**Background**

A regional patrol service watches power lines, forests and search areas far from any runway. Its multicopters land after half an hour. It needs a reconnaissance drone that takes off and lands upright like a helicopter and patrols on a wing. The maker is a small aircraft workshop that cannot laminate composite shells.

**Goals**

- Carry the service's own camera turret: 120 mm across, 152 mm tall, 1.9 kg, held by four M4 screws on an 80 mm circle. In flight it must see the horizon ahead, astern and abeam.
- Carry 8 kg of changeable payload under the belly, held to 4 g, with 20 W and a data line.
- Patrol for three hours at about 90 km/h.
- Hover for three minutes in all, fully laden, with lift thrust of at least one and a half times the weight.
- Take off at 60 kg, fuel and payload included.

**Constraints**

- Span at most 5.6 m.
- It travels in a van with a 3.2 m load floor. It comes apart with hand tools, and no lead may be cut or unsoldered.
- The wing must bear 3 g in gusts and pull-ups.
- It lands on grass at up to 1.5 m/s of sink, without lasting bend. The camera must then stay at least 240 mm above the ground.
- It flies in light rain.
- Thirty are built a year, so tooling must stay cheap.
- This is a premium product: endurance and easy repair count for more than price.

## Design

**What the mission asks**

The mass goal splits into 46 kg of aircraft with its camera, 6 kg of fuel and 8 kg of payload. Without laminated shells I cannot hold that. The pieces add up to 50.8 kg and the cables to 3, so it takes off at about 68 kg, or 667 N. I size everything for 68.

Four load cases govern: all rotors at full thrust, one rotor of a boom at full thrust alone, 3 g on the wing, and a touchdown at 1.5 m/s. Its 77 J spring the legs by about 50 mm, which takes 2 x 77 / 0.05 = 3,100 N, three fifths of it in front.

**Lift and cruise kept apart**

A battery multicopter loses at once. Hovering takes about 12 kW, so three hours need 36 kWh, over 200 kg of packs. Battery cruise also fails: 3.1 kW for three hours is 9.3 kWh, or 55 kg, where 6 kg of petrol will do.

Tilting rotors would save the separate propeller. But each rotor gives 167 N in hover, while cruise needs only about 74 N in all, and each pivot would carry full thrust. So four fixed electric rotors lift, and a petrol engine with a nose propeller cruises.

Each bought lift unit, with a 34-inch rotor, gives 275 N. Four, leaning 8 degrees inward, lift with 1,100 x cos 8° = 1,089 N, 1.63 times the weight. The 120 cc flat twin gives 9 kW, which leaves power for climbing.

**A wing for 90 km/h**

The span is 5.08 m and the area about 2.15 m². At a lift coefficient of 1.3 it stalls near 71 km/h. Using the full 5.6 m would cut induced drag by about 18%, but add a tenth to the root moment.

At 3 g the root moment is about 1,010 N m before the wing's weight relieves it. The 32 x 5 carbon joiner has a section modulus of 2,500 mm³, so it sees 400 MPa. It enters each panel by 300 mm. Behind it, a 70 x 40 x 2 carbon box runs out past the boom, and a 30 x 2 tube continues toward the tip. Two 7075 ribs hand the box's bending to the joiner.

The box is there for twist. One rotor pulling alone makes 275 N x 0.835 m = 230 N m, only 22 MPa of shear in the box. At the root a 12 mm lock pin, 101 mm behind the joiner, takes this as 2.3 kN.

Foam cores hold the 0.8 mm ASA skins to shape.

**Booms that leave the wing**

Bonded booms would make each wing a cross 2.4 m by 1.85 m, awkward in a van. Instead, each boom hangs from two clamps and four M5 bolts. It is two 40 x 1.5 carbon tubes on a turned 7075 joiner, so that clamps and cable slot bear on metal. At the seam the joiner's spigot carries 275 N x 0.788 m = 217 N m, or 125 MPa.

Yaw is delicate. Driving a boom's two rotors apart also twists wing and booms, which turns the thrust the wrong way. For each 100 N between a boom's rotors, the box turns by 83.5 x 0.66 / 5,000 = 0.011 rad, taking 20 GPa in shear. The booms' ends add 50 x 0.788² / (2 x 2,360) = 0.007 rad, taking 70 GPa, and I allow 0.5 mm of give at the lock pin, or 0.005 rad. Together they take 667 x 0.835 x 0.023 = 12.8 N m, while rotor drag provides only 2 x 100 x 7.9 / 275 = 5.7 N m.

The lift units are therefore clamped 8 degrees inward. The lean on both sides returns 2 x 100 x 0.835 x sin 8° = 23.2 N m, so that about 16 N m are left. At 3 degrees it would be less than 2.

**A hull without laminating**

The tub and aft deck are formed from 1.8 mm ASA; the mid and rear hatches are the same. At thirty a year, forming tools are affordable. The sheet closes the shape and takes shear in the hull's sides; birch frames, a 9 mm firewall and four longerons carry the rest. Sculpted pieces such as the saddle, cowl and tail cone are sintered nylon and need no tools. Plywood is laser-cut, with notches and tenons where pieces cross.

The legs are rolled 7075 strips, 8 mm in front and 6 mm behind, and 385 mm tall. At 335 mm, a touchdown that springs them by 50 mm would leave about 223 mm under the camera, 17 too few. The added height lies in their upright ends, which a push from below doesn't bend, so they spring no further. Each bolts to a 9 mm plywood plate with two upright webs, because the thin belly cannot take a leg's pitching moment.

**Balance round the rotors**

Packs lie ahead of the wing, tank and payload under it, and the camera under its rear half. Fuel and payload sit 86 mm ahead of the rotors' middle. Their 14 kg therefore shift the balance by only 14 x 86 / 68 = 18 mm.

**A camera that comes down**

Fixed low enough to see past the belly, the turret would clear the ground by 273 mm, and by only about 223 once the legs have sprung: too little. Fixed high, its lens would sit only 7 mm below the belly, which would hide the upper half of a level view. So it rides on a 50 mm lift: 323 mm of clearance drawn in, and the lens 57 mm below the belly when down.

The moving mass of about 2.3 kg weighs 23 N, against 40 N from a self-locking actuator. Two 8 mm rods guide it. Four gel mounts of 3 N/mm let 2 kg swing at 12 Hz, well below rotor speed. The turret brings its own pan and tilt motors.

**Control surfaces**

At 90 km/h a fully deflected aileron needs about 383 Pa x 0.076 m² x 0.085 m x 0.3 = 0.74 N m. The servo gives 1.6 N m continuously through equal 30 mm arms. The ruddervators are smaller, and the same servo works the throttle.

**Current, leads and fuel**

Two 14-cell, 10 Ah packs work in parallel. A laden hover draws about 230 A; using four fifths of the charge gives 16 Ah / 230 A = 4.2 minutes. The 525 A peak puts 263 A through each pack's 300 A fuse.

The mains run side by side, each minus against its plus, so that their fields cancel; the compass sits a metre away. Each wing root and boom has a plug. Petrol runs by hose from an 8 litre tank to the engine.

**Building and servicing it**

Frames, floors and the camera lift are bonded first, then the tub round them. Legs, bus bars and engine follow while the top is open. Saddle, tail cone and decks close it. Tail, wings and booms plug in, and tank, radio, camera and packs go in last.

A wing comes off by one thumb screw once its boom is off. With the payload off and the tank's hoses and probe lead unplugged, eight M4 screws let the tank drop out with its tray. The packs lift out through the fore hatch.

**Check against the brief**

- Take-off at 60 kg: missed, about 68 kg. This is the price of shells that the workshop can make.
- Thrust of 1.5 times the weight: met at 52 V, 1.63. Thrust falls roughly with the voltage squared, so under 50 V it is missed; the packs' voltage at 525 A must be measured.
- Three minutes of hover: 4.2 by calculation; to be tested.
- Three hours at 90 km/h: 3.1 kW at 0.5 kg/kWh burns 1.5 kg an hour, so 6 kg lasts about four; to be tested.
- Turret mounting: met, four M4 screws on the 80 mm circle and a 136 mm hole in the belly.
- Horizon: met astern and abeam, with the lens 57 mm below the belly. Ahead, with the belly bare, the camera looks through the turning propeller, so that picture is to be tested. The legs cross other bearings. With a payload deeper than about 45 mm the view ahead is missed: the payload blocks it.
- Payload of 8 kg at 4 g: 80 N on each of four M6 points, bonded and screwed to frames; to be proof-loaded.
- 20 W and data: met, 7.4 V x 3 A = 22 W, and two of the socket's four pins for data.
- Span: met, 5.08 m.
- Van: met, 2.84 m for the hull with its tail on.
- Taken apart without cutting leads: met, wings, booms and tail unscrew by hand tools and part at plugs.
- Wing at 3 g: joiner 400 MPa and outer spar 390 MPa before relief. Not shown until the makers give the tubes' bending strength; if that is lower, the walls must be thicker. Then to be load-tested.
- Landing at 1.5 m/s: not shown. With the weight on, the legs push with 62,000 x 0.062 = 3,840 N. A fifth of it at each rear foot, 270 mm outside the seat, makes 207 N m, or 450 MPa across the bolt holes; 7075-T6 yields near 470. The rear leg needs more metal there, then to be drop-tested.
- Camera clearance of 240 mm: kept by calculation, but too narrowly to count as met; to be drop-tested with the legs. It is 323 mm with the legs unloaded, and about 273 when they spring by 50 at 1.5 m/s. With the rotors already cut, the weight presses too: 31,000 x² = 77 + 667 x gives x = 0.062 m, which leaves 261 mm. The gel mounts give 2 x 3,840 / 68 / 12 = 9 mm more. The last 12 mm rest on an estimated spring rate; if the legs prove softer, they must be taller.
- Light rain: missed so far. The fore hatch has a rebate but no sponge seal, so its bay relies on drains, and rain can reach the packs' plugs. The rest is to be tested.
- Thirty a year with cheap tooling: the processes suit it; not costed, and the forming tools must be priced.
- Easy repair: wings, booms, legs and tank unscrew; a way to patch the bonded shells is still missing.

The weakest point is yaw in hover. The twist takes back 12.8 of the 28.9 N m that rotor drag and lean provide, and the give at the root is only an allowance, so a tethered hover comes before any free flight.

**What comes next**

None of this is in the model below yet. The first and the open points above hold up its release, and the buyer's answers the series.

1. Give the fore hatch a sponge seal too, so that rain stays off the packs' plugs. Its ledge must sit lower by the strip's thickness, also where it crosses from the fore deck to the saddle, and its long edges must be stiff enough to press on the strip. How these are held down has still to be worked out: tongue and thumb screw hold only the hatch's ends.
2. Ask the buyer for the deepest payload. What exceeds 45 mm must be added to the lift's stroke and as a neck above the turret, if the hull has the height once the bus bars have moved.
3. Ask the buyer whether 68 kg will do, or shells should be laminated elsewhere at a higher price. Whether those would save the whole 8 kg has still to be worked out.

design.py (build123d, millimetres) builds the pieces and their assembly, and ends with product, the parts list, where each made piece names the folder of its shop programs. Its other words: bodies: what moves as one, the first standing still; joins: how the copies of a body hold; joints: a tree, each at 0 in the pose drawn; stops: copies that meet at the end of a range; loops: pins that close a linkage; cables: drawn only; order: each copy with the way it comes from, and how far; show: about six seconds of the product at work; yearly: how many are made in a year; spec: the ratings, loads, sizes and flows of such a product; drives: what moves each axis; tools: tool points with their payload; balances: it walks, flies, swims or balances. Part 1 of 6:

FILE: design.py
"""Hybrid VTOL fixed-wing reconnaissance drone. The nose points to -y, the aircraft's left wing to +x."""

import functools
import math
from bisect import bisect
from collections import namedtuple
from itertools import accumulate

from build123d import *


# ---------------------------------------------------------------- sizes
BOND, SKIN_SEAM = 0.15, 0.09  # glue line, and what a formed skin's trimmed edge gives to one
SEAM = 0.6  # gap round hatches and covers
PLY, THIN_PLY, THICK_PLY = 6, 4, 9

# Fuselage: y, half width, belly, crease, crown, fullness of the crown, radius of the belly's edge
CREASE, BELLY = 528, 335
HULL = [
    (-975, 70, 406, 476, 539, 2.1, 58),
    (-960, 87, 395, 482, 544, 2.2, 62),
    (-930, 104, 383, 491, 551, 2.3, 62),
    (-880, 118, 366, 503, 558, 2.3, 54),
    (-810, 126, 347, 515, 565, 2.3, 38),
    (-730, 131, 337, 525, 571, 2.4, 22),
    (-660, 133, BELLY, CREASE, 575, 2.45, 14),
    (-400, 134, BELLY, CREASE, 589, 2.5, 14),
    (-225, 134, BELLY, CREASE, 596, 2.55, 14),
    (-150, 134, BELLY, CREASE, 610, 2.6, 14),
    (-50, 134, BELLY, CREASE, 616, 2.6, 14),
    (100, 134, BELLY, CREASE, 611, 2.6, 14),
    (400, 134, BELLY, CREASE, 599, 2.6, 14),
    (720, 123, BELLY, CREASE, 587, 2.6, 14),
    (840, 114, 346, CREASE, 581, 2.6, 14),
    (1300, 75, 414, CREASE, 558, 2.6, 14),
    (1590, 49, 457, CREASE, 543, 2.6, 14),
    (1630, 44, 474, CREASE, 540, 2.6, 14),
    (1660, 38, 502, CREASE, 538, 2.6, 14),
]
SIDE_SLOPE = 0.06  # lean of the sides, up and down from the crease
CROWN_SPOTS = (0, 0.08, 0.17, 0.28, 0.42, 0.6, 0.8)  # points of the crown's curve, as shares of its length
WALL, DECK_WALL, COWL_WALL = 1.8, 3.6, 2
# The hull parts along its crease, and its deck at three stations
NOSE_Y, FIREWALL_Y, SADDLE_Y, AFT_Y, CONE_Y, END_Y = -1000, -660, -280, 75, 1318, 1660
FORE_HATCH = [(106, -578), (106, -262), (68, -158)]  # half outlines
MID_HATCH = [(86, AFT_Y + SEAM), (86, 612)]
REAR_HATCH = [(84, 660), (52, 1100)]
HATCH_R, LEDGE, LEDGE_DEPTH, TONGUE_W, TONGUE_UNDER = 6, 9, 6, 40, 3
HOOP_Y, HOOP_DEPTH, DOUBLER_L, DOUBLER_WALL = -600, 18, 150, 6  # rib ahead of the fore hatch, and doublers beside it
SADDLE_DOUBLER = (32, 7)  # the saddle's arms beside that hatch: what they end short of it, and their wall
SADDLE_END_WALL = 15  # carries a wing's twisting moment past the root socket's window, between lock pin and joiner, and down to the longeron
LATCH_Y, LATCH_HOLE = (-181, 90, 678), 4.5
SEAL_LAP, SEAL_T, SEAL_SQUEEZE = 7.5, 2, 1  # the sponge strip under a hatch's seam: half its width, its leg, and what its bead stands higher
INSERTS = {4: (5.6, 8), 6: (8, 12.7)}  # hole and length of the standard heat-set inserts M4 and M6
BONDED_INSERT, BONDED_HOLE = (4, 6), 4.1  # M3, in plywood
DRAIN_Y, DRAIN_D = (-620, -360, 590, 717), 5  # one for each bay
EYE_Y = -28
FRAME_Y = (-503, SADDLE_Y - 3, AFT_Y - PLY, 609, 657, 1097)  # front faces
STRINGER_W, STRINGER_Z, STRINGER_IN = 10, -14, 14  # under each long edge of the mid and the rear hatch: its underside from the hatch's face, its middle from that edge
STRINGERS = [(344, 512, 284), (880, 416, 212)]  # middle, length, and pitch of the two screws that draw it down onto the bows
BOW_DEPTH, BOW_SEAT, BOW_NOTCH, SEAT_Z = 12, (54, 11), 17, STRINGER_Z - 1  # width and depth of the swelling under a notch, whose floor takes a stringer's foot
CRUTCH_W, CRUTCH_Z = 14, CREASE - PLY / 2  # upper longerons
KEEL, KEEL_X, KEEL_END = 12, 86, 720  # lower longerons
FLOOR_Z = BELLY + WALL + BOND
FORE_FLOOR_Z, SHELF_Z, REAR_SHELF_Z = 404, 406, 440
COWL_SPLIT, COLLAR_R, MOUTH_R, SCOOP_R, SCOOP_Z = 512, 63, 52, 44, 514
COWL_SCREWS = [(-668, 537), (-668, 450), (-668, 356)]  # y, z on each side
COWL_LAP, SEAM_SCREWS, NOSE_SCREW = (-818, -680, 10), [(-806, 517.5)], (43, -987, 517)  # from, to, height; y, z; x, y, z
CHEEK = [(-968, 58, 520), (-955, 84, 535), (-930, 100, 542), (-880, 109, 545), (-845, 110, 544), (-812, 98, 534)]  # y, half width, top
CHEEK_FOOT, CHEEK_R = 462, 22
FILLERS = [(-218, 519), (-254, 519)]  # filler and vent
ARMING, KILL_SWITCH = (-335, 474), (-420, 492)  # on the left side, in the battery bay
ARMING_D, ARMING_L, ARMING_POLE, PANEL_HOLE = 48, 45, 9, 6.2

# Legs
LEG_Y = (-548, 660)
LEG_H = BELLY + 50  # so that the camera keeps its 240 when the legs spring
GROUND = Pos(0, 0, LEG_H - BELLY)  # all heights count from 50 above the floor; this stands the finished aircraft on its feet
LEG_T = (8, 6)  # the front leg carries three fifths; both stay elastic to about 2 m/s of sink
LEG_SEAT_W, LEG_TOP_W, LEG_FOOT_W = 90, 70, 44  # wider under the belly, where its bolts pass
LEG_FLAT, LEG_KNEE_R, LEG_KNEE, LEG_STEP, LEG_R = 66, 64, 14, 8, 322
LEG_BOLTS = [(x, y) for x in (-42, 42) for y in (-22, 22)]
LEG_HOLE, TEE_HOLE = 6.6, 8
# Each leg bolts to a plate that fills the bay between two frames and both lower longerons. Two webs, tenoned into plate and frames, hand its pitching moment to the frames, and these to the hull's sides
LEG_FRAME_Y = 705
LEG_BAYS = [(FIREWALL_Y + THICK_PLY, FRAME_Y[0]), (FRAME_Y[3] + PLY, LEG_FRAME_Y)]
WEB_X, WEB_Z = 58, (FLOOR_Z + THICK_PLY + BOND, FORE_FLOOR_Z - BOND)
WEB_TENON, WEB_TENON_Z, WEB_FOOT = 40, 369, 26  # the tenons at its ends, and those in the plate
FRAME_WINDOW, PLATE_WINDOW = (84, 18, 14), (80, 36, 12)  # width, rim and radius, between the webs; over the front drain

# Wing, in its own frame: x along the span, y back from the root's leading edge, z up from the chord. Its trailing edge is straight
WING = Location((0, -195, 571), (-3.5, 0, 0))
ROOT_X, TIP_X, ROOT_CHORD, TIP_CHORD = 140, 2295, 520, 355
ANHEDRAL, ROOT_FOOT = 1, -18  # a panel slopes down from its root's lower edge, and lift bends it level
PANEL = WING * Pos(ROOT_X, 0, ROOT_FOOT) * Rot(0, ANHEDRAL, 0) * Pos(-ROOT_X, 0, -ROOT_FOOT)
CAMBER, THICKNESS, EDGE, SKIN = 0.03, 0.115, 1.5, 0.8  # EDGE: half of the blunt trailing edge
FILLET_EDGE = [(90, 72), (96, 108), (103.5, 148), (112, 188), (121, 228), (128, 268), (134, 326)]  # x, y where a root fillet ends 1.2 thick on the deck
ROOT_BLEND = [(ROOT_X - BOND, 0), (131, 1), (121, 4), (108, 5.5), (88, 2), (56, 0)]  # x, growth of the section
TIP_CAP = [(0, 0, 0, 355), (40, 16, 0, 357), (103, 72, 0, 361), (174, 188, 0, 366), (222, 293, 0, 371), (245, 345, 0, 375)]  # out, nose back, nose up, tail
TIP_WALL, TIP_SEAM = 1.3, 0.8
TIP_SPIGOT, TIP_SPIGOT_WALL, TIP_WEB, TIP_WEB_Y = 20, 2.5, 2, (225, 285, 345, 405)  # webs let a wing be lifted by its tip
# A carbon box takes the booms' pitching moments to the root, and a carbon tube carries on to the tip; foam cores hold the skins
BOX_Y, BOX_Z, BOX_W, BOX_H, BOX_WALL, BOX_R, BOX_END = 183, 11, 70, 40, 2, 2, 877
# Most of the box's plies lie at 45 degrees, which makes it stiff in torsion against yaw and flutter
# The box comes within 0.3 across. The ribs seat on its front and its underside, the blocks on its rear web, and a gap-filling glue takes the rest of the play
BOX_PLAY, BLOCK_PLAY = 0.7, 1
OUTER_SPAR_D, OUTER_SPAR_WALL, OUTER_SPAR_L = 30, 2, 1310
OUTER_SPAR_X, OUTER_SPAR_Y, OUTER_SPAR_SWEEP = 690, 168, 2.5  # where it starts in the box
SPAR_Y, SPAR_Z = 127, 9  # axis of the joiner, which lies level ahead of the box
JOINER_D, JOINER_WALL, JOINER_L, JOINER_PLAY, END_PLAY, SLEEVE_D = 32, 5, 880, 0.1, 2, 33.2
BUFFER_T = 3  # sponge in the end play, which takes up the cut lengths of joiner, sleeves and saddle
ROOT_BLOCK_L, STOP_BLOCK_L, SPAR_BLOCK_L, BLOCK_WINDOW = 25, 8, 16, (204.5, 19, 29)  # the window's middle, width, height
DUCT_D, DUCT_Y = 12, 278  # the leads' way through ribs, and along the outer core
PIN_Y, PIN_Z, PIN_D, PIN_FLAT, KNOB_X, KNOB_Z = 228, 14, 12, 1.5, 130, 54
SCREW_GUIDE = (8, 6)  # slot that leads a lock screw to its pin
PLUG_Y, PLUG_Z, PLUG_W, PLUG_H, PLUG_L, PLUG_RIM = BOX_Y, BOX_Z, 52, 28, 22, (2.5, 2)  # root connector
BOOM_X, BOLT_X, BOOM_RIB, BOSS_W = 835, 34, 12, 18
LEVER_T, LEVER_Y, JOINER_RIB_X, JOINER_RIB_END = 8, 102, 430, 226  # two ribs hand the box's bending moment to the joiner
RIBS = [(ROOT_X + 3, PLY), (200, PLY), (2208, THIN_PLY)]  # middle, thickness
ROOT_RIB_SLOTS = [(62, 62, 7.5), (310, 110, 7.5)]  # middle, length, rim
BOOM_RIB_Y, BOOM_RIB_SLOTS = (124, 414), [(284.5, 62, 5), (355, 50, 5)]  # from, to; middle, length, rim
CORE_PLAY, CORE_COVER, CORE_R, CORE_TAIL = 0.1, 6, 10, 28  # glue line; foam left over a channel; radius of its corners; what a core ends short of the trailing edge
CORE_SOLE, WING_SOLE, TAIL_SOLE = 0.3, (0.36, 0.9), (0.45, 0.68)  # between these shares of the chord, and so far inside the section, a core keeps its board's flat face
INNER_CHANNELS = [((27, 77), (72, 132)), ((236, 326), (236, 326)), ((334, 424), (334, 424))]  # from and to at each end of a core
BOX_CHANNEL = ((85, 228), (140, 228))  # over the box and the sleeve
OUTER_CHANNELS = [((78, 153), (178, 211)), ((196.5, 300), (257, 292)), ((308, 404), (300, 400))]  # the middle one carries the leads
AILERON_X, AILERON_L, AILERON_CHORD, AILERON_Z = 1715, 890, 85, 7
AILERON_HINGES = (-400, -150, 150, 400)
FLAP_SKIN, FLAP_BAYS, FLAP_RIB = 0.5, (13, 11), 10  # wood left at a flap's nose and tail, and between its bays
PITOT_X = 2238

# Tail, in the frame of the left panel
TAIL = Location((72, 1336, 539), (0, -36, 0))
TAIL_ROOT, TAIL_TIP, TAIL_CHORD, TAIL_SWEEP = 4, 593, 340, 76
TAIL_SKIN = 1  # what it has more than the wing's lies outside the section
TAIL_SPAR_Y, TAIL_SPAR_D, TAIL_SPAR_WALL, TAIL_SOCKET = 110, 16, 1.5, 64
TAIL_PIN_Y, TAIL_SCREW_X, TAIL_SCREW_Z = 152, -28, -26
TAIL_PLUG_Y, TAIL_PLUG_D, TAIL_PLUG_FLAT, TAIL_PLUG_L, TAIL_LEAD_Z, TAIL_WEB = 184, 14, 1.5, 16, 487, 4
TAIL_RIBS = (TAIL_ROOT + 2, 100, TAIL_TIP - 2)
RUDDER_X, RUDDER_CHORD, RUDDER_ROOT = 235, 76, 42  # RUDDER_X: its horn
RUDDER_HINGES = (-155, 67, 295)

# Flaps and their linkage, in the flap's frame: x along the hinge, y aft, the horn at the origin
HINGE_GAP, HINGE_D, HINGE_LEG, STRIP_W = 1.5, 5, 17, 14
HINGE_SCREW_X, HINGE_SCREW_Y, HINGE_SCREW_HOLE, HINGE_SCREW_PILOT = 12, -9, 2.5, 1.6
ROD_L, ARM_L, HORN_T, BALL_W = 80, 30, 4, 6
HORN_TANG = (14, 30)
SERVO_L, SERVO_W, SERVO_AX, SERVO_EARS, SERVO_PITCH, SERVO_ARM_Z = 40.4, 20, 10.1, 54.5, (49.5, 10), 15  # standard servo
COVER_X, COVER_W, COVER_Z, COVER_T, COVER_TILT = (-52, 16), 66, -12.3, 3, 3
COVER_SCREWS = [(x, y) for x in (-47.5, 11.5) for y in (-27, 27)]

# Booms and lift units, in the left boom's frame
BOOM_IN_WING = Location((BOOM_X, 179, -43), (2.3, 0, 0))
BOOM = PANEL * BOOM_IN_WING  # its clamps stand square to the wing
UPRIGHT = BOOM * Rot(0, -ANHEDRAL, 0)  # and its plug upright
ROTOR_LEAN = 8  # the lift units are clamped leaning inward, so that their thrust helps the yaw more than the twist of wing and booms hinders it
BOOM_D, BOOM_WALL, ROTOR_Y = 40, 1.5, 835
# Each boom is two carbon tubes, bonded onto a turned joiner; the seams lie at the clamps' outer edges
BOOM_SEAM, BOOM_SPIGOT, COLLAR_L, WAIST_D, WAIST_RUN, BOOM_JOINER_BORE = 11, 70, 23, 37, 6, 33
DOWEL_D, DOWEL_L, DOWEL_TIP, KEY_HOLE = 4, 8, 17, 4.1  # clocks the boom and sets its station
CLAMP_Y, CLAMP_TOP, CLAMP_W, CLAMP_T, CLAMP_R = (-36, 220), 26, 84, 20, 24
CLAMP_GAP, CLAMP_EAR, CLAMP_TAP = 1, 8, (13.5, 9.5)  # the upper half is tapped M5 for the wing's bolts from above, and for its cap's screws from below
BOSS_TOP, BOSS_WASHERS, BOLT_HOLE = (82.5, 62.5), (2, 1), 5.5
PINCH_Z, LUG_W, LUG_Z, SLIT = -32, 18, -39, 3
CABLE_SLOT = (107, 64, 10)  # middle, length, width, on the side that lift compresses
# A boom plugs into its wing as it is lifted onto the bolts
BOOT, BOOT_Z = (21, 69), (15.5, 30)
BOOM_PLUG, BOOM_PLUG_Z, PLUG_NOSE = (16, 64, 13.5), 21, (12, 56, 10)
BOOM_SOCKET, BOOM_SOCKET_Z = (20, 70, 18), 35
CARRIER_Y, CARRIER_T, CARRIER_WALL = (247, 322), 4, 2  # its two webs meet the boom ribs beside their slots
# A lift unit is bought whole: clamp, controller, lamp and outrunner. Its inside is left out
POD_W, POD_Y, POD_TOP, POD_BOTTOM, POD_BOOM_END = 52, (-50, 44), 24, -25, 31
POD_NECK, POD_LEAD_IN, POD_LUG_Y = (62, 6), 0.8, (-37, 27)
POD_COVER, POD_COVER_Y, POD_SCREWS = (78, 32, 1.5), -3, [(y, z) for y in (-35, 35) for z in (-12, 12)]
MOTOR_D, BASE_D, BASE_T, TUBE_D, TUBE_H, STATOR_Z, STATOR_H, SHAFT_D = 122, 90, 6, 34, 36, 11, 18, 15
RING_Z, BELL_UNDER, BELL_TOP, BELL_HUB = (9, 32), 37.5, 42, 47
PROP_HUB_T, PROP_PCD, PILOT_D, PROP_WASHER = 11, 31, 10, (46, 3)
LAMP_CAP_Z, LAMP_R, LAMP_L = 10, 21, 36
ROTOR_ANGLES = (50, -45, 94, 14)  # front left, rear left, front right, rear right
ROTOR_HANDS = (1, -1, -1, 1)  # 1: anticlockwise from above
# A blade's stations: radius, chord, angle, thickness, and the share of the chord that lies ahead of its axis. A lift blade is widest at a kink, and tapers straight to a raked tip
LIFT_ROOT = [(18, 42, 0, 10, 0.48), (45, 50, 9, 9, 0.44), (75, 63, 19, 7.5, 0.41), (110, 78, 21, 6.5, 0.39), (155, 90, 17, 6, 0.36)]
LIFT_TIP, LIFT_RAKE = [(290, 65, 12.5, 4, 0.41), (432, 33, 9, 2, 0.45)], 25
CRUISE_BLADE = [(*row, 0.42) for row in ((18, 42, 0, 28), (60, 46, 26, 18), (120, 56, 22, 11), (200, 60, 14, 8), (280, 48, 10, 5), (338, 32, 8, 3), (356, 18, 8, 2))]

# Engine, in its own frame: z forward from the propeller's flange, y up
ENGINE = Plane((0, -1020, 474), (1, 0, 0), (0, -1, 0)).location
CYLINDERS = [(1, -102), (-1, -122)]  # side, z
HEAD, HEAD_X, PLUG_LEAN = 100, 112, 22
EXHAUST_X, EXHAUST_SEAT, EXHAUST_SCREW, EXHAUST_OPENINGS = 66, 45, 23, (80, 50)
FIN_GAP, PIPE_GAP, SHIELD_T = 8, 12.5, 0.8  # air between the cowl and the engine, which rocks 4 on its mounts
PIPE_D, PIPE_WALL, PIPE_RISE, PIPE_R, PIPE_BEND, PIPE_END, FLANGE_T, GASKET_T = 25, 1, 60, 62, 52, 38, 4, 1
MOUNT_Z, MOUNT_SQUARE, ISOLATOR_H, STANDOFF_L, STANDOFF_D, TOMMY = -198, 90, 20, 138, 20, (100, 4)
BUSH_D, BUSH_T, BUSH_NECK, BUSH_BORE = 36, 4, 12, 6.5  # a pair meets inside the firewall and takes each bolt's squeeze
BACKPLATE_T, CRUISE_HUB_T, CRUISE_PCD, SPINNER_R, SPINNER_TIP = 5, 30, 30, 51, 146
THROTTLE = Location((-20, -785, ENGINE.position.Z), (0, 0, 180))
IGNITION = (0, 378)  # x, z on the firewall

# Equipment. The packs lie ahead of the wing, tank and further payload under it, and the camera under its rear half, so that it balances between the rotors
BATTERY, BATTERY_X, BATTERY_Y, BATTERY_STOP = (82, 204, 92), 42, -535, 8
BATTERY_PLUG, BATTERY_PLUG_Z, POLE_X = (40, 20, 28), 60, 9
TANK, TANK_Y, TANK_R, TANK_WALL, BUNG = (152, 340, 176), -104, 24, 3, (32, 12)  # BUNG: diameter, height
BUNG_HOLE, PROBE_X, PROBE_HOLE, PROBE_D = 25, 40, 12, 6
SUMP, STRAINER, STRAINER_GAP = (64, 10), (20, 4), 2  # the pick-up dips into a sump in the middle of the tank, below the probe's tip
BELLY_DOOR, TRAY, TRAY_LIFT = (158, 344), (214, 368, 2), 14  # the tank drops out with its tray
TRAY_RIB, TRAY_RIB_X, TRAY_RIB_Y, TRAY_SCREW_X, NUT_STRIP = 4, 50, (-135, -45, 45, 135), 99, (12, 5, 336)
STRAP_W, STRAP_T, STRAP_SLOT, STRAP_PITCH, TANK_STRAP_Y = 25, 1.5, 4.2, 130, (-62, 62)
CAMERA = Location((0, 162, 328))
CAMERA_HOLE, CAMERA_TOP, CAMERA_PCD, CAMERA_TILT = 136, 97, 80, 45
DAMPER_D, DAMPER_H, DAMPER_PITCH, PAYLOAD_PLATE = 20, 22, (116, 90), (136, 110, 3)  # 2 kg on four mounts of 3 N/mm swing at 12 Hz; rotors and engine run at 50 to 125
# The turret rides on a lift: drawn in, as here, for take-off and landing, and let down clear of belly and leg in flight
LIFT_STROKE, GUIDE_X, GUIDE_Y, GUIDE_D, GUIDE_Z = 50, 45, 80, 8, (15, 135)  # two guide rods behind the turret, from its tilt axis
GUIDE_BUSH, GUIDE_BUSH_Z, GUIDE_BOSS_D, LIFT_GAP = (15, 45), 80, 22, 2  # linear ball bush 8 x 15 x 45; LIFT_GAP: to the tower at each end of the stroke
ACTUATOR, ACTUATOR_ROD, ACTUATOR_EYE, ACTUATOR_Z = (15, 82), 9, (8, 4.2), (72, 174)  # its case's side and length; an eye's width and hole; its pins, drawn in
CARRIAGE_T, CARRIAGE_R, CARRIAGE_X, CARRIAGE_Y, CARRIAGE_RIM, CHEEK_X = 4, 61, 76, (-55, 68), (64, 94), (4.3, 11.3)
TOWER_X, TOWER_Y, TOWER_WALL, TOWER_LEDGE, TOWER_FOOT, TOWER_FLANGE = 54, 94, 3, 8, (90, 102), 114
FLOOR_OPENING = (160, -423)  # width and front edge of the window behind the packs
# Further payload hangs under the tank, at the centre of mass, from four M6 hard points on 200 x 392, and has an M12 socket
HARD_POINT, HARD_X, HARD_Y, HARD_TAP, HARD_SCREW_Z, HARD_HOLE = (15, 25, 30), 100, 196, 13, 24, 13
PAYLOAD_SOCKET, PAYLOAD_HOLE = (66, 330), 12.2
BAR, BAR_PITCH, BAR_FIX, BARS = (140, 16, 5), 18, 64, [(235, 537), (273, 553)]  # BARS: y and z of plus and minus
LUG, MAIN_LUG, FUSE_LUG, SPRING_WASHER = (12, 1.5, 8, 13), (14, 2, 10, 18), (12, 1.5, 10, 32), 1.2  # width and thickness of the palm, diameter and length of the barrel
BUS_BOX, BUS_LID_Z, BUS_LID_X = (170, 76, 2), 572, 79
BOARD, BOARD_Y, BOARD_HOLES = (100, 80, 1.6), 545, [(x, y) for x in (-45, 45) for y in (-35, 35)]
BOARD_SPACER = 10
SOCKETS = {"left wing": (29, -32), "autopilot": (0, -32), "right wing": (-29, -32), "ignition": (41, 0), "throttle": (38, 17), "camera": (-39, 0), "camera lift": (-14, -10),
           "payload": (6, -10), "radio": (-39, 17), "left tail": (31, 33), "right tail": (14, 33), "battery": (-22, 32)}  # on the power board
REAR_BATTERY, REAR_BATTERY_Y = (60, 150, 30), 1010
AUTOPILOT, REGULATOR_Y, MODULE_Y, RADIO_Y, ANTENNAS = (-45, 430), 352, 312, 735, [(55, 430), (0, 865)]
COMPASS_Y = 1230  # on the belly, a metre behind the bus bars

BASE = (Align.CENTER, Align.CENTER, Align.MIN)
HANG = (Align.CENTER, Align.CENTER, Align.MAX)
CUT = Mode.SUBTRACT


# ---------------------------------------------------------------- helpers
def facing(point, way, x_dir=None):
    """A place whose z points the given way."""
    return Plane(origin=point, x_dir=x_dir, z_dir=way).location


def spot(place, x=0, y=0, z=0):
    return (place * Pos(x, y, z)).position


def toward(place, x=0, y=0, z=0):
    return spot(place, x, y, z) - place.position


def opposite(place, flip=0):
    """The place on the other side of the aircraft, for a piece that is symmetric along its own axis 0, 1 or 2."""
    p = Plane(place)
    x, _, z = [Vector(-v.X, v.Y, v.Z) * (-1 if k == flip else 1) for k, v in enumerate((p.x_dir, p.y_dir, p.z_dir))]
    return facing((-p.origin.X, p.origin.Y, p.origin.Z), z, x)


def both(places, flip=0):
    return [*places, *(opposite(place, flip) for place in places)]


def hole(places, d, depth):
    """Holes down from each place."""
    with Locations(*places):
        Cylinder(d / 2, depth, align=HANG, mode=CUT)


def post(places, d, height):
    """Round bosses up from each place."""
    with Locations(*places):
        Cylinder(d / 2, height, align=BASE)


def block(x, y, z):
    """A box between the given bounds."""
    return Solid.make_box(x[1] - x[0], y[1] - y[0], z[1] - z[0], Plane((x[0], y[0], z[0])))


def prism(face, z0, z1):
    return Solid.extrude(Pos(0, 0, z0) * face, (0, 0, z1 - z0))


def turned(profile):
    """Revolves a profile of (radius, z) about z."""
    with BuildSketch(Plane.XZ) as section:
        Polygon(*profile, align=None)
    revolve(section.sketch, Axis.Z)


def tube(d, wall, z0, z1):
    with BuildPart() as part:
        with BuildSketch(Plane.XY.offset(z0)):
            Circle(d / 2)
            Circle(d / 2 - wall, mode=CUT)
        extrude(amount=z1 - z0)
    return part.part


def flatted(d, flat):
    """A circle with a flat toward x."""
    with BuildSketch() as outline:
        Circle(d / 2)
        with Locations((d - flat, 0)):
            Rectangle(d, d, mode=CUT)
    return outline.face()


def mirrored(piece):
    with BuildPart() as part:
        add(piece.mirror(Plane.YZ))
    return part.part


def circle_of(d, count, start=0):
    return [(d / 2 * math.cos(a), d / 2 * math.sin(a)) for a in (math.radians(start + 360 * k / count) for k in range(count))]


# ---------------------------------------------------------------- the fuselage's form
def hull_row(y):
    """The sizes at y, on curves through the rows of HULL that never overshoot them."""
    k = min(max(bisect([row[0] for row in HULL], y) - 1, 0), len(HULL) - 2)
    rate = lambda i: [(b - a) / (HULL[i + 1][0] - HULL[i][0]) for a, b in zip(HULL[i], HULL[i + 1])]
    slope = lambda i: [2 * p * q / (p + q) if p * q > 0 else 0 for p, q in zip(rate(max(i - 1, 0)), rate(min(i, len(HULL) - 2)))]
    h = HULL[k + 1][0] - HULL[k][0]
    t = (y - HULL[k][0]) / h
    return [(1 + 2 * t) * (1 - t) ** 2 * a + t * (1 - t) ** 2 * h * p + t * t * (3 - 2 * t) * b + t * t * (t - 1) * h * q
            for a, b, p, q in zip(HULL[k], HULL[k + 1], slope(k), slope(k + 1))][1:]


def hull_sizes(y, inset):
    """The same, so far inside the skin."""
    w, belly, crease, crown, n, r = hull_row(y)
    dw, db, _, dc, _, _ = [inset * math.hypot(1, b - a) for a, b in zip(hull_row(y - 0.5), hull_row(y + 0.5))]
    return w - dw, belly + db, crease, crown - dc, n, r - inset


def crown_x(y, z, inset=0):
    """Half width of the fuselage at a height."""
    w, _, crease, crown, n, _ = hull_sizes(y, inset)
    return (w - SIDE_SLOPE * abs(z - crease)) * (1 - max((z - crease) / (crown - crease), 0) ** n) ** (1 / n)


def crown_z(y, inset=0):
    return hull_sizes(y, inset)[3]


def deck_z(x, y, inset=0):
    low, high = CREASE, crown_z(y, inset)
    for _ in range(30):
        middle = (low + high) / 2
        low, high = (middle, high) if crown_x(y, middle, inset) > abs(x) else (low, middle)
    return low


def lines(*points):
    return [Edge.make_line(a, b) for a, b in zip(points, points[1:])]


def hull_edges(y, inset, side):
    """The deck's (side 1) or the tub's (-1) outline at y, drawn in x and y, and its two ends on the crease."""
    w, belly, crease, crown, n, r = hull_sizes(y, inset)
    ends = Vector(w, crease), Vector(-w, crease)
    flip = lambda points: [Vector(-p.X, p.Y) for p in points[::-1]]
    if side > 0:
        rises = [math.sin(math.pi / 2 * k / 200) for k in range(201)]
        fine = [Vector((w - SIDE_SLOPE * (crown - crease) * t) * (1 - t**n) ** (1 / n), crease + (crown - crease) * t) for t in rises]
        run = [0, *accumulate((b - a).length for a, b in zip(fine, fine[1:]))]
        spots = [(bisect(run, s := run[-1] * share) - 1, s) for share in CROWN_SPOTS]
        half = [fine[i] + (fine[i + 1] - fine[i]) * ((s - run[i]) / (run[i + 1] - run[i])) for i, s in spots]
        ways = [Vector(-SIDE_SLOPE, way) * run[-1] for way in (1, -1)]
        return [Edge.make_spline([*half, fine[-1], *flip(half)], ways, parameters=[*CROWN_SPOTS, 1, *(2 - share for share in CROWN_SPOTS[::-1])], scale=False)], ends
    corner = Vector(w - SIDE_SLOPE * (crease - belly), belly)
    bilge = [corner + Vector(SIDE_SLOPE * r, r) * 0.95, corner + Vector(SIDE_SLOPE * r, r) * 0.42, corner - Vector(0.42 * r, 0), corner - Vector(0.95 * r, 0)]
    far = flip(bilge)
    return [*lines(ends[0], bilge[0]), Edge.make_bezier(*bilge), *lines(bilge[-1], far[0]), Edge.make_bezier(*far), *lines(far[-1], ends[1])], ends


def hull_section(y, inset=0, side=0, skirt=0):
    """The closed outline at y: all of it, or the deck or the tub, which run past the crease by skirt."""
    if not side:
        return Wire(hull_edges(y, inset, 1)[0] + hull_edges(y, inset, -1)[0])
    edges, (left, right) = hull_edges(y, inset, side)
    rim = [right + Vector(-SIDE_SLOPE, -side) * skirt, left + Vector(SIDE_SLOPE, -side) * skirt] if skirt else []
    return Wire(edges + lines(right, *rim, left))


def across(y):
    """The place of a frame, drawn in x and y, whose aft face is at y."""
    return facing((0, y, 0), (0, -1, 0), (1, 0, 0))


def stations(y0, y1):
    """Even steps on a long piece; on a short one, a finer grid that its neighbours share."""
    if y1 - y0 > 500:
        count = round((y1 - y0) / 45)
        return [y0 + (y1 - y0) * k / count for k in range(count + 1)]
    step = 15 if y1 - y0 > 50 else 5
    return [y0, *(y for y in range(-990, END_Y, step) if y0 + step / 3 < y < y1 - step / 3), y1]


@functools.cache
def hull(y0, y1, inset=0, side=0, skirt=0):
    """The fuselage between two stations, as a solid."""
    return Solid.make_loft([across(y) * hull_section(y, inset, side, skirt) for y in stations(y0, y1)])


def hull_shell(y0, y1, wall, side):
    """The skin of the deck or the tub between two stations."""
    def section(y):
        (outer, rim), (inner, lip) = hull_edges(y, 0, side), hull_edges(y, wall, side)
        return Wire([*outer, *lines(rim[1], lip[1]), *inner, *lines(lip[0], rim[0])])

    return Solid.make_loft([across(y) * section(y) for y in stations(y0, y1)])


def on_side(y, z, side=1):
    """A place on the tub's flat side, looking out."""
    return facing((side * crown_x(y, z), y, z), (side, 0, -SIDE_SLOPE), (0, 1, 0))


def on_belly(y, inset):
    """A place on the tub's floor, looking in."""
    floor = lambda y: hull_sizes(y, inset)[1]
    return facing((0, y, floor(y)), (0, floor(y - 0.5) - floor(y + 0.5), 1), (1, 0, 0))


def hatch_outline(half, grow=0):
    with BuildSketch() as outline:
        Polygon(*half, *((-x, y) for x, y in half[::-1]), align=None)
        if grow:
            offset(amount=grow, kind=Kind.INTERSECTION)
        fillet(outline.vertices(), max(HATCH_R + grow, 3))
    return outline.face()


def hatch_prism(half, grow=0):
    return prism(hatch_outline(half, grow), CREASE + 4, CREASE + 150)


# ---------------------------------------------------------------- aerofoils
def foil(chord, camber, side, inset=0):
    """Points along the upper (1) or lower (-1) surface of a four-digit aerofoil, from nose to tail."""
    def at(t):
        s = t * t
        half = 5 * THICKNESS * chord * (0.2969 * t - 0.126 * s - 0.3516 * s**2 + 0.2843 * s**3 - 0.1036 * s**4) + EDGE * s
        rise = camber * chord * ((0.8 * s - s * s) / 0.16 if s < 0.4 else (0.2 + 0.8 * s - s * s) / 0.36)
        return Vector(s * chord, rise + side * half)

    points = [Vector(inset, 0)]
    for t in (k / 16 for k in range(1, 16)):
        run = (at(t + 0.001) - at(t - 0.001)).normalized()
        points.append(at(t) + Vector(run.Y, -run.X) * side * inset)
    return [*points, Vector(chord - inset, side * (EDGE - 0.8 * inset))]


def curve(points):
    return Edge.make_spline(points, parameters=list(range(len(points))))


def foil_section(nose, chord, camber, inset=0, side=0, skirt=0):
    """The outline, drawn in x and y: all of it, or one half, which runs past the chord by skirt."""
    upper, lower = ([p + Vector(nose, 0) for p in foil(chord, camber, s, inset)] for s in (1, -1))
    if not side:
        return Wire([curve(upper), Edge.make_line(upper[-1], lower[-1]), curve(lower)])
    half = upper if side > 0 else lower
    closing = [half[-1], Vector(half[-1].X + skirt / 8, -side * skirt), *([Vector(half[0].X - skirt / 8, -side * skirt)] if skirt else []), half[0]]
    return Wire([curve(half), *lines(*closing)])


def spanwise(x):
    """The place of a rib, drawn in x and y."""
    return facing((x, 0, 0), (1, 0, 0), (0, 1, 0))


def wing_foil(x):
    """Nose, chord and camber at a station."""
    nose = (ROOT_CHORD - TIP_CHORD) * (x - ROOT_X) / (TIP_X - ROOT_X)
    return nose, ROOT_CHORD - nose, CAMBER


def tail_foil(x):
    nose = TAIL_SWEEP * x / TAIL_TIP
    return nose, TAIL_CHORD - nose, 0


@functools.cache
def panel(foil_at, x0, x1, inset=0, side=0, skirt=0):
    """A wing or tail panel between two stations, as a solid."""
    return Solid.make_loft([spanwise(x) * foil_section(*foil_at(x), inset, side, skirt) for x in (x0, x1)], ruled=True)


def panel_skin(foil_at, x0, x1, side, thickness):
    """The upper or lower skin of a panel."""
    def section(nose, chord, camber):
        outer, inner = ([p + Vector(nose, 0) for p in foil(chord, camber, side, inset)] for inset in (SKIN - thickness, SKIN))
        seam = lambda point: Vector(point.X, side * SKIN_SEAM)
        tail = seam(outer[-1])
        outer[0], inner[0], outer[-1] = seam(outer[0]), seam(inner[0]), inner[-1] + Vector(0, side * thickness)
        rounding = [inner[-1] + Vector(0.75, side * 0.75) * thickness, inner[-1] + Vector(thickness, 0)]
        if camber and side < 0:  # the sheet is drawn to a chamfer round this edge
            outer[-1], rounding = outer[-1] + (outer[-2] - outer[-1]).normalized() * 0.75 * thickness, rounding[1:]
        return Wire([curve(outer), *lines(outer[-1], *rounding, tail, seam(inner[-1]), inner[-1]), curve(inner), *lines(inner[0], outer[0])])

    return Solid.make_loft([spanwise(x) * section(*foil_at(x)) for x in (x0, x1)], ruled=True)


def root_stub(rows, side=1):
    """The wing's root section, carried into the fuselage. rows: x, and how far the section has grown there."""
    return Solid.make_loft([WING * spanwise(side * x) * foil_section(*wing_foil(ROOT_X), -grow) for x, grow in rows])


# ---------------------------------------------------------------- fuselage shells
LEG_PLACES = [Pos(0, y, BELLY) for y in LEG_Y]
LEG_BOLT_PLACES = [leg * Pos(x, y, 0) for leg in LEG_PLACES for x, y in LEG_BOLTS]
SIDE_HOLES = [*((on_side(y, z, -1), PANEL_HOLE) for y, z in FILLERS), (on_side(*ARMING), ARMING_D), (on_side(*KILL_SWITCH), PANEL_HOLE)]
LATCHES = [Pos(0, y, crown_z(y) + 0.1) * Rot(math.degrees(math.atan(crown_z(y + 0.5) - crown_z(y - 0.5))), 0, 0) for y in LATCH_Y]
EYE = Pos(0, EYE_Y, crown_z(EYE_Y) + 4)
TRAY_SCREWS = [(x, TANK_Y + y) for x in (TRAY_SCREW_X, -TRAY_SCREW_X) for y in TRAY_RIB_Y]
HARD_POINTS = both([Pos(HARD_X, TANK_Y + way * HARD_Y, FLOOR_Z) * Rot(0, 0, 90 + 90 * way) for way in (-1, 1)])  # y toward their frames
BELLY_HOLES = [*((x, y, 4.5) for x, y in TRAY_SCREWS), *((0, y, DRAIN_D) for y in DRAIN_Y), *((*tuple(place.position)[:2], HARD_HOLE) for place in HARD_POINTS), (*PAYLOAD_SOCKET, PAYLOAD_HOLE)]


def belly_door():
    with BuildSketch() as outline:
        with Locations((0, TANK_Y)):
            RectangleRounded(*BELLY_DOOR, 10)
    return outline.face()


def make_tub():
    with BuildPart() as tub:
        add(hull_shell(FIREWALL_Y, CONE_Y, WALL, -1))
        add(block((-200, 200), (FIREWALL_Y, CONE_Y - SKIN_SEAM), (0, CREASE - SKIN_SEAM)), mode=Mode.INTERSECT)
        hole([place * Pos(0, 0, 5) for place in LEG_BOLT_PLACES], LEG_HOLE, 10)
        hole([Pos(0, CAMERA.position.Y, BELLY + 5)], CAMERA_HOLE, 10)
        add(prism(belly_door(), BELLY - 1, BELLY + 5), mode=CUT)
        for x, y, d in BELLY_HOLES:
            hole([Pos(x, y, BELLY + 5)], d, 10)
        for place, d in SIDE_HOLES:
            hole([place * Pos(0, 0, 3)], d, 8)
    return tub.part


def make_aft_deck():
    with BuildPart() as deck:
        add(hull_shell(AFT_Y, CONE_Y, WALL, 1))
        add(block((-200, 200), (AFT_Y + SKIN_SEAM, CONE_Y - SKIN_SEAM), (CREASE + SKIN_SEAM, 1000)), mode=Mode.INTERSECT)
        add(hatch_prism([(MID_HATCH[0][0], AFT_Y - 20), MID_HATCH[1]], SEAM), mode=CUT)
        add(hatch_prism(REAR_HATCH, SEAM), mode=CUT)
    return deck.part


def stringer_place(half, middle, pitch):
    """On a hatch's face, over the middle of its left stringer: y along this, z out."""
    (x0, y0), (x1, y1) = half
    on_face = lambda y, dx=0: Vector(x := x0 + (x1 - x0) * (y - y0) / (y1 - y0) - STRINGER_IN + dx, y, deck_z(x, y))
    front, rear = on_face(middle - pitch / 2), on_face(middle + pitch / 2)
    out = (on_face(middle, 0.5) - on_face(middle, -0.5)).cross(rear - front)
    return facing((front + rear) / 2, out, (rear - front).cross(out))


STRINGER_PLACES = [stringer_place(half, middle, pitch) for half, (middle, _, pitch) in zip((MID_HATCH, REAR_HATCH), STRINGERS)]
EDGE_SCREWS = [both([place * Pos(0, way * pitch / 2) for way in (-1, 1)]) for place, (_, _, pitch) in zip(STRINGER_PLACES, STRINGERS)]  # of each hatch
EDGE_HOLE = 3.4
EDGE_INSERTS = [[screw * Pos(0, 0, SEAT_Z - 0.3) for screw in screws] for screws in EDGE_SCREWS]
BOW_PLACES = [across(round(spot(insert, z=-BONDED_INSERT[1] / 2).Y) + THICK_PLY / 2) for inserts in EDGE_INSERTS for insert in inserts[:2]]


def seat_normal(place):
    """Of the face where a stringer's foot meets a bow. It is cut square through both."""
    return toward(place, x=1).cross(Vector(0, 1, 0)).normalized()


def hatch(half, latch, screws=()):
    with BuildPart() as lid:
        add(hull_shell(half[0][1] - 10, half[-1][1] + 10, WALL, 1))
        add(hatch_prism(half), mode=Mode.INTERSECT)
        hole([latch * Pos(0, 0, 3)], LATCH_HOLE, 8)
        if screws:
            hole([screw * Pos(0, 0, 3) for screw in screws], EDGE_HOLE, 8)
    return lid.part


def make_mid_hatch():
    return hatch(MID_HATCH, LATCHES[1], EDGE_SCREWS[0])


def make_rear_hatch():
    return hatch(REAR_HATCH, LATCHES[2], EDGE_SCREWS[1])


def stringer_holes(k):
    return [facing((way * STRINGERS[k][2] / 2, 0, 0), (0, 1, 0)) for way in (-1, 1)]


def stringer(k):
    """Holds a hatch's edge down on its seal. Its upper edge follows the skin."""
    place, length = STRINGER_PLACES[k], STRINGERS[k][1]
    rise = lambda p: (deck_z(p.X, p.Y, WALL) - p.Z) * toward(place, z=1).Z
    top = lambda y: min(rise(spot(place, s * STRINGER_W / 2, y, -WALL)) for s in (-1, 1)) - WALL - 0.1
    edge = [(y, top(y)) for y in (length * (i / 12 - 0.5) for i in range(13))]
    with BuildPart() as stick:
        with BuildSketch():
            with BuildLine():
                Spline(*edge)
                Polyline(edge[0], (-length / 2, STRINGER_Z), (length / 2, STRINGER_Z), edge[-1])
            make_face()
            with Locations(*((hole_.position.X, SEAT_Z) for hole_ in stringer_holes(k))):
                Rectangle(THICK_PLY + 6, 3, -math.degrees(math.asin(seat_normal(place).dot(toward(place, y=1)))), align=(Align.CENTER, Align.MIN))
        extrude(amount=STRINGER_W / 2, both=True)
        hole(stringer_holes(k), EDGE_HOLE, 1 - SEAT_Z)
    return stick.part


def make_mid_stringer():
    return stringer(0)


def make_rear_stringer():
    return stringer(1)


def seal_room(half, grow=0):
    """The band along a hatch's seam, seen from above."""
    return hatch_prism(half, SEAL_LAP + grow).cut(prism(hatch_outline(half, -SEAL_LAP - grow), CREASE, CREASE + 160))


def seal(half):
    """Its leg is stuck under the deck's edge and backed by the frames; the hatch presses on its bead."""
    y0, y1 = half[0][1] - 15, half[-1][1] + 15
    with BuildPart() as strip:
        add(seal_room(half) & hull(y0, y1, WALL - SEAL_SQUEEZE, 1))
        add(hull(y0, y1, WALL + SEAL_T, 1), mode=CUT)
        add(hatch_prism(half, SEAL_LAP + 1).cut(prism(hatch_outline(half), CREASE, CREASE + 160)).cut(hull(y0, y1, WALL + 0.05, 1)), mode=CUT)
        add(block((-200, 200), (0, AFT_Y + BOND), (CREASE, CREASE + 150)), mode=CUT)  # the saddle's edge
    return strip.part


def make_mid_hatch_seal():
    return seal(MID_HATCH)


def make_rear_hatch_seal():
    return seal(REAR_HATCH)


def tongue(y, way, skin, seat=WALL + BOND):
    """Sits under a hatch's edge at y; it hooks under the deck, 0.9 clear of the depth given as skin."""
    span = lambda a, b: tuple(sorted((y + way * a, y + way * b)))
    top = crown_z(y + way * 10, skin) - 0.9
    with BuildPart() as part:
        add(block((-TONGUE_W / 2, TONGUE_W / 2), span(-40, -14), (top - 3, top + 12)))
        add(hull(*span(-48, 20), seat, 1), mode=Mode.INTERSECT)
        add(block((-TONGUE_W / 2, TONGUE_W / 2), span(-14, 10), (top - 3, top)))
    return part.part


NESTED = Rot(25, 0, 0)  # the fore hatch stands aslant in the printer


def make_fore_hatch():
    with BuildPart() as lid:
        add(NESTED * hatch(FORE_HATCH, LATCHES[0]))
        add(NESTED * tongue(FORE_HATCH[0][1], -1, DECK_WALL, WALL / 2))
    return lid.part


def make_mid_tongue():
    return tongue(MID_HATCH[-1][1], 1, TONGUE_UNDER)


def make_rear_tongue():
    return tongue(REAR_HATCH[-1][1], 1, TONGUE_UNDER)


def latch_boss(latch, y0, y1, sealed=None):
    """A pad under a hatch, bored for the insert of its thumb screw. It steps down under the seal of the hatch given."""
    top = latch.position.Z
    pad = block((-12, 12), (y0, y1), (top - 15, top + 10)) & hull(y0 - 8, y1 + 8, WALL + 0.1, 1)
    if sealed:
        pad = pad.cut(block((-13, 13), (max(y0 - 1, AFT_Y), sealed[0][1] + SEAL_LAP + 0.5), (top - WALL - SEAL_T - 0.8, top + 10)))
    return pad.cut(latch * Pos(0, 0, -12) * Solid.make_cylinder(INSERTS[4][0] / 2, 13))


def make_latch_block():
    with BuildPart() as part:
        add(latch_boss(LATCHES[2], FRAME_Y[4] + PLY, LATCH_Y[2] + 9, REAR_HATCH))
    return part.part


def crutch_outline():
    """The left upper longeron, seen from above."""
    ys = [FIREWALL_Y + THICK_PLY + (CONE_Y - 22 - FIREWALL_Y - THICK_PLY) * k / 40 for k in range(41)]
    edge = lambda inset: [Vector(hull_sizes(y, WALL + 2 * BOND)[0] - inset, y) for y in ys]
    outer, inner = edge(0), edge(CRUTCH_W)
    return Face(Wire([Edge.make_spline(outer), Edge.make_line(outer[-1], inner[-1]), Edge.make_spline(inner), Edge.make_line(inner[0], outer[0])]))


def crutch_room(y0, y1):
    corners = [Vector(crown_x(y, CREASE, WALL), y) for y in (y0, (y0 + y1) / 2, y1)]
    return Wire.make_polygon([*corners, *(Vector(-p.X, p.Y) for p in corners[::-1])])

def deck_openings(y0, y1):
    """Cuts the rebate for the fore hatch, and room for the longerons."""
    add(hatch_prism(FORE_HATCH, SEAM).cut(hull(y0 - 6, y1 + 6, WALL + 0.1, 1)), mode=CUT)
    add(hatch_prism(FORE_HATCH, -LEDGE), mode=CUT)
    add(prism(Face(crutch_room(y0 - 1, y1 + 1)), CREASE - 1, CRUTCH_Z + PLY + BOND), mode=CUT)


def lining(y0, y1, depth):
    """Thickens the deck inward."""
    return hull(y0, y1, 1, 1).cut(hull(y0 - 2, y1 + 2, depth, 1, 2))


def make_fore_deck():
    with BuildPart() as deck:
        add(hull_shell(FIREWALL_Y, SADDLE_Y - SEAM, DECK_WALL, 1))  # a fairing: it ends clear of the saddle, which flexes with the wing
        add(lining(HOOP_Y, HOOP_Y + PLY, HOOP_DEPTH))
        add(lining(HOOP_Y + 3, HOOP_Y + DOUBLER_L, DOUBLER_WALL).cut(block((-60, 60), (FIREWALL_Y, SADDLE_Y), (CREASE, CREASE + 150))))
        deck_openings(FIREWALL_Y, SADDLE_Y)
    return deck.part


def screw_guide(places, depth):
    """Slots down from each place, along its y."""
    with BuildSketch() as slot:
        SlotOverall(*SCREW_GUIDE, rotation=90)
    add([place * prism(slot.face(), -depth, 0) for place in places], mode=CUT)


def make_saddle():
    half_span, seat_d = ROOT_X - BOND, SLEEVE_D + 10
    sides = [WING * facing((s * half_span, 0, 0), (s, 0, 0), (0, 1, 0)) for s in (1, -1)]
    hollow = WING * Solid.make_loft([spanwise(s * (half_span - SADDLE_END_WALL)) * foil_section(*wing_foil(ROOT_X), DECK_WALL / 2) for s in (-1, 1)], ruled=True)
    ledge_x = MID_HATCH[0][0] + SEAL_LAP
    with BuildPart() as saddle:
        add(hull_shell(SADDLE_Y, AFT_Y, DECK_WALL, 1))
        for s in (1, -1):  # the wing's roots
            add(root_stub(ROOT_BLEND, s).split(Plane(across(AFT_Y))).cut(hull(SADDLE_Y - 4, AFT_Y + 4, DECK_WALL - 1, 1, 2)))
        add(hollow & block((-200, 200), (WING.position.Y + 50, AFT_Y - 8), (CREASE, CREASE + 150)), mode=CUT)
        with BuildPart():  # ledge for the mid hatch's seal
            add(hull(AFT_Y - 8, AFT_Y + 12, DECK_WALL - 1, 1) & block((-ledge_x, ledge_x), (AFT_Y - PLY, AFT_Y), (CREASE, CREASE + 150)))
            add(hull(AFT_Y - 8, AFT_Y + 12, WALL + SEAL_T + 0.1, 1) & block((-ledge_x, ledge_x), (AFT_Y - 3, AFT_Y + SEAL_LAP + 1), (CREASE, CREASE + 150)))
            add(hull(AFT_Y - 8, AFT_Y + 12, LEDGE_DEPTH, 1), mode=CUT)
        add(lining(FRAME_Y[1] + PLY + BOND, FORE_HATCH[-1][1] - SADDLE_DOUBLER[0], SADDLE_DOUBLER[1]))
        deck_openings(SADDLE_Y, AFT_Y)
        for s, side in zip((1, -1), sides):
            post([side * Pos(SPAR_Y, s * SPAR_Z, -45)], seat_d, 45)  # seat of the sleeve
            post([side * Pos(PIN_Y, s * PIN_Z, -24)], PIN_D + 10, 24)  # socket of the lock pin
            post([WING * Pos(s * KNOB_X, PIN_Y, PIN_Z)], 14, KNOB_Z - PIN_Z)
            hole([side * Pos(SPAR_Y, s * SPAR_Z, 1)], SLEEVE_D + BOND, 50)
            hole([side * Pos(PIN_Y, s * PIN_Z, 1)], PIN_D + 0.3, 30)
            screw_guide([WING * Pos(s * KNOB_X, PIN_Y, KNOB_Z)], KNOB_Z - PIN_Z + 9)
            with Locations(side * Pos(PLUG_Y, s * PLUG_Z, 1)):  # window and rebate for the root socket
                Box(PLUG_W + 2 * BOND, PLUG_H + 2 * BOND, 30, align=HANG, mode=CUT)
                Box(PLUG_W + 2 * (PLUG_RIM[0] + BOND), PLUG_H + 2 * (PLUG_RIM[0] + BOND), PLUG_RIM[1] + 1, align=HANG, mode=CUT)
        spar = WING * spanwise(0) * Pos(SPAR_Y, SPAR_Z)
        post([spar * Pos(0, 0, -8)], seat_d, 16)  # the eye hangs the aircraft by its joiner
        add(block((-4, 4), (spar.position.Y, EYE_Y + 6), (spar.position.Z, CREASE + 150)) & hull(SADDLE_Y - 4, AFT_Y + 4, DECK_WALL - 1, 1, 2))
        post([EYE * Pos(0, 0, -17)], 18, 17)
        hole([spar * Pos(0, 0, 10)], SLEEVE_D + BOND, 20)
        hole([EYE], INSERTS[6][0], INSERTS[6][1] + 1.3)
        add(latch_boss(LATCHES[0], LATCH_Y[0] - 9, FORE_HATCH[-1][1] + 4))
        add(latch_boss(LATCHES[1], AFT_Y - 12, LATCH_Y[1] + 9, MID_HATCH))
    return saddle.part


def make_left_root_fillet():
    with BuildPart() as part:
        add(root_stub(ROOT_BLEND))
        split(bisect_by=Plane(across(AFT_Y + BOND)), keep=Keep.BOTTOM)
        add(hull(AFT_Y - 10, AFT_Y + 300, -BOND, 1), mode=CUT)
        with BuildSketch(Plane.XY.offset(CREASE)):
            with BuildLine():
                Spline(*FILLET_EDGE)
                Polyline(FILLET_EDGE[-1], (0, FILLET_EDGE[-1][1]), (0, FILLET_EDGE[0][1]), FILLET_EDGE[0])
            make_face()
        extrude(amount=100, dir=(0, 0, 1), mode=CUT)
    return part.part


def make_right_root_fillet():
    return mirrored(make_left_root_fillet())


def make_tail_cone():
    stub = TAIL * panel(tail_foil, -62, TAIL_ROOT - BOND)
    room = TAIL * (panel(tail_foil, -50, TAIL_ROOT - 3, 2.2) & block((-60, 10), (20, TAIL_CHORD - 50), (-30, 30)))
    sockets = [TAIL * spanwise(TAIL_ROOT - BOND) * Pos(y, 0, 0) for y in (TAIL_SPAR_Y, TAIL_PIN_Y)]
    screws = both([TAIL * facing((TAIL_SCREW_X, TAIL_PIN_Y, TAIL_SCREW_Z), (0, 0, -1), (1, 0, 0))])
    with BuildPart() as cone:
        add(hull(CONE_Y, END_Y))
        add([stub, stub.mirror(Plane.YZ)])
        add(hull(CONE_Y - 20, CONE_Y + 6, WALL + BOND))  # spigot
        add(hull(CONE_Y - 22, CONE_Y + 10, WALL + BOND + 2), mode=CUT)
        add(hull(CONE_Y + 8, END_Y - 12, 2), mode=CUT)
        add([room, room.mirror(Plane.YZ)], mode=CUT)
        for y in (TAIL_SPAR_Y, TAIL_PIN_Y):  # webs tie the left socket to the right one
            middle = TAIL.position.Y + y
            arm = TAIL * (panel(tail_foil, -52, TAIL_ROOT - 2, 1.2) & block((-60, 10), (y - TAIL_WEB / 2, y + TAIL_WEB / 2), (-30, 30)))
            add([across(middle) * prism(Face(hull_section(middle, 1)), -TAIL_WEB / 2, TAIL_WEB / 2), arm, arm.mirror(Plane.YZ)])
            hole([across(middle - TAIL_WEB) * Pos(0, TAIL_LEAD_Z)], 22, 2 * TAIL_WEB)
        for socket, d in zip(sockets, (TAIL_SPAR_D, PIN_D)):
            post(both([socket * Pos(0, 0, -TAIL_SOCKET - 2)]), d + 8, TAIL_SOCKET + 2)
        post([screw * Pos(0, 0, TAIL_SCREW_Z) for screw in screws], 14, -TAIL_SCREW_Z)
        for socket, d in zip(sockets, (TAIL_SPAR_D, PIN_D)):
            hole(both([socket * Pos(0, 0, 1)]), d + 0.3, TAIL_SOCKET + 4)
        screw_guide(screws, -TAIL_SCREW_Z + 9)
        hole([screw * Pos(0, 0, 30) for screw in screws], 11, 30)
        for place in both([TAIL * spanwise(TAIL_ROOT) * Pos(TAIL_PLUG_Y, 0, 0)], 1):  # the servo's socket
            add(place * prism(flatted(TAIL_PLUG_D, TAIL_PLUG_FLAT), -60, 0), mode=CUT)
    return cone.part


RING_SCREWS, LAP_SCREWS = (both([facing((crown_x(y, z) + 0.6, y, z), (1, 0, 0)) for y, z in spots]) for spots in (COWL_SCREWS, SEAM_SCREWS))
NOSE_SCREWS = both([Pos(*NOSE_SCREW)])
COWL_SCREW_PLACES = RING_SCREWS + LAP_SCREWS + NOSE_SCREWS
OPENING_TOP = ENGINE.position.Z + HEAD / 2 + FIN_GAP


def cheeks(inset=0):
    """The shoulders over the cylinders."""
    def section(half_width, top):
        with BuildSketch() as outline:
            with Locations((0, (top + CHEEK_FOOT) / 2)):
                RectangleRounded(2 * (half_width - inset), top - CHEEK_FOOT - 2 * inset, CHEEK_R - inset)
        return outline.wire()

    return Solid.make_loft([across(y + inset * (k < 2)) * section(half_width, top) for k, (y, half_width, top) in enumerate(CHEEK)])


def exhaust_opening(k, grow=0):
    (side, z), width = CYLINDERS[k], EXHAUST_OPENINGS[k]
    with BuildSketch() as outline:
        with Locations((side * (EXHAUST_X - PIPE_D / 2 - PIPE_GAP + width / 2), spot(ENGINE, z=z).Y + 10)):
            RectangleRounded(width + 2 * grow, 88 + 2 * grow, 7 + grow)
    return outline.face()
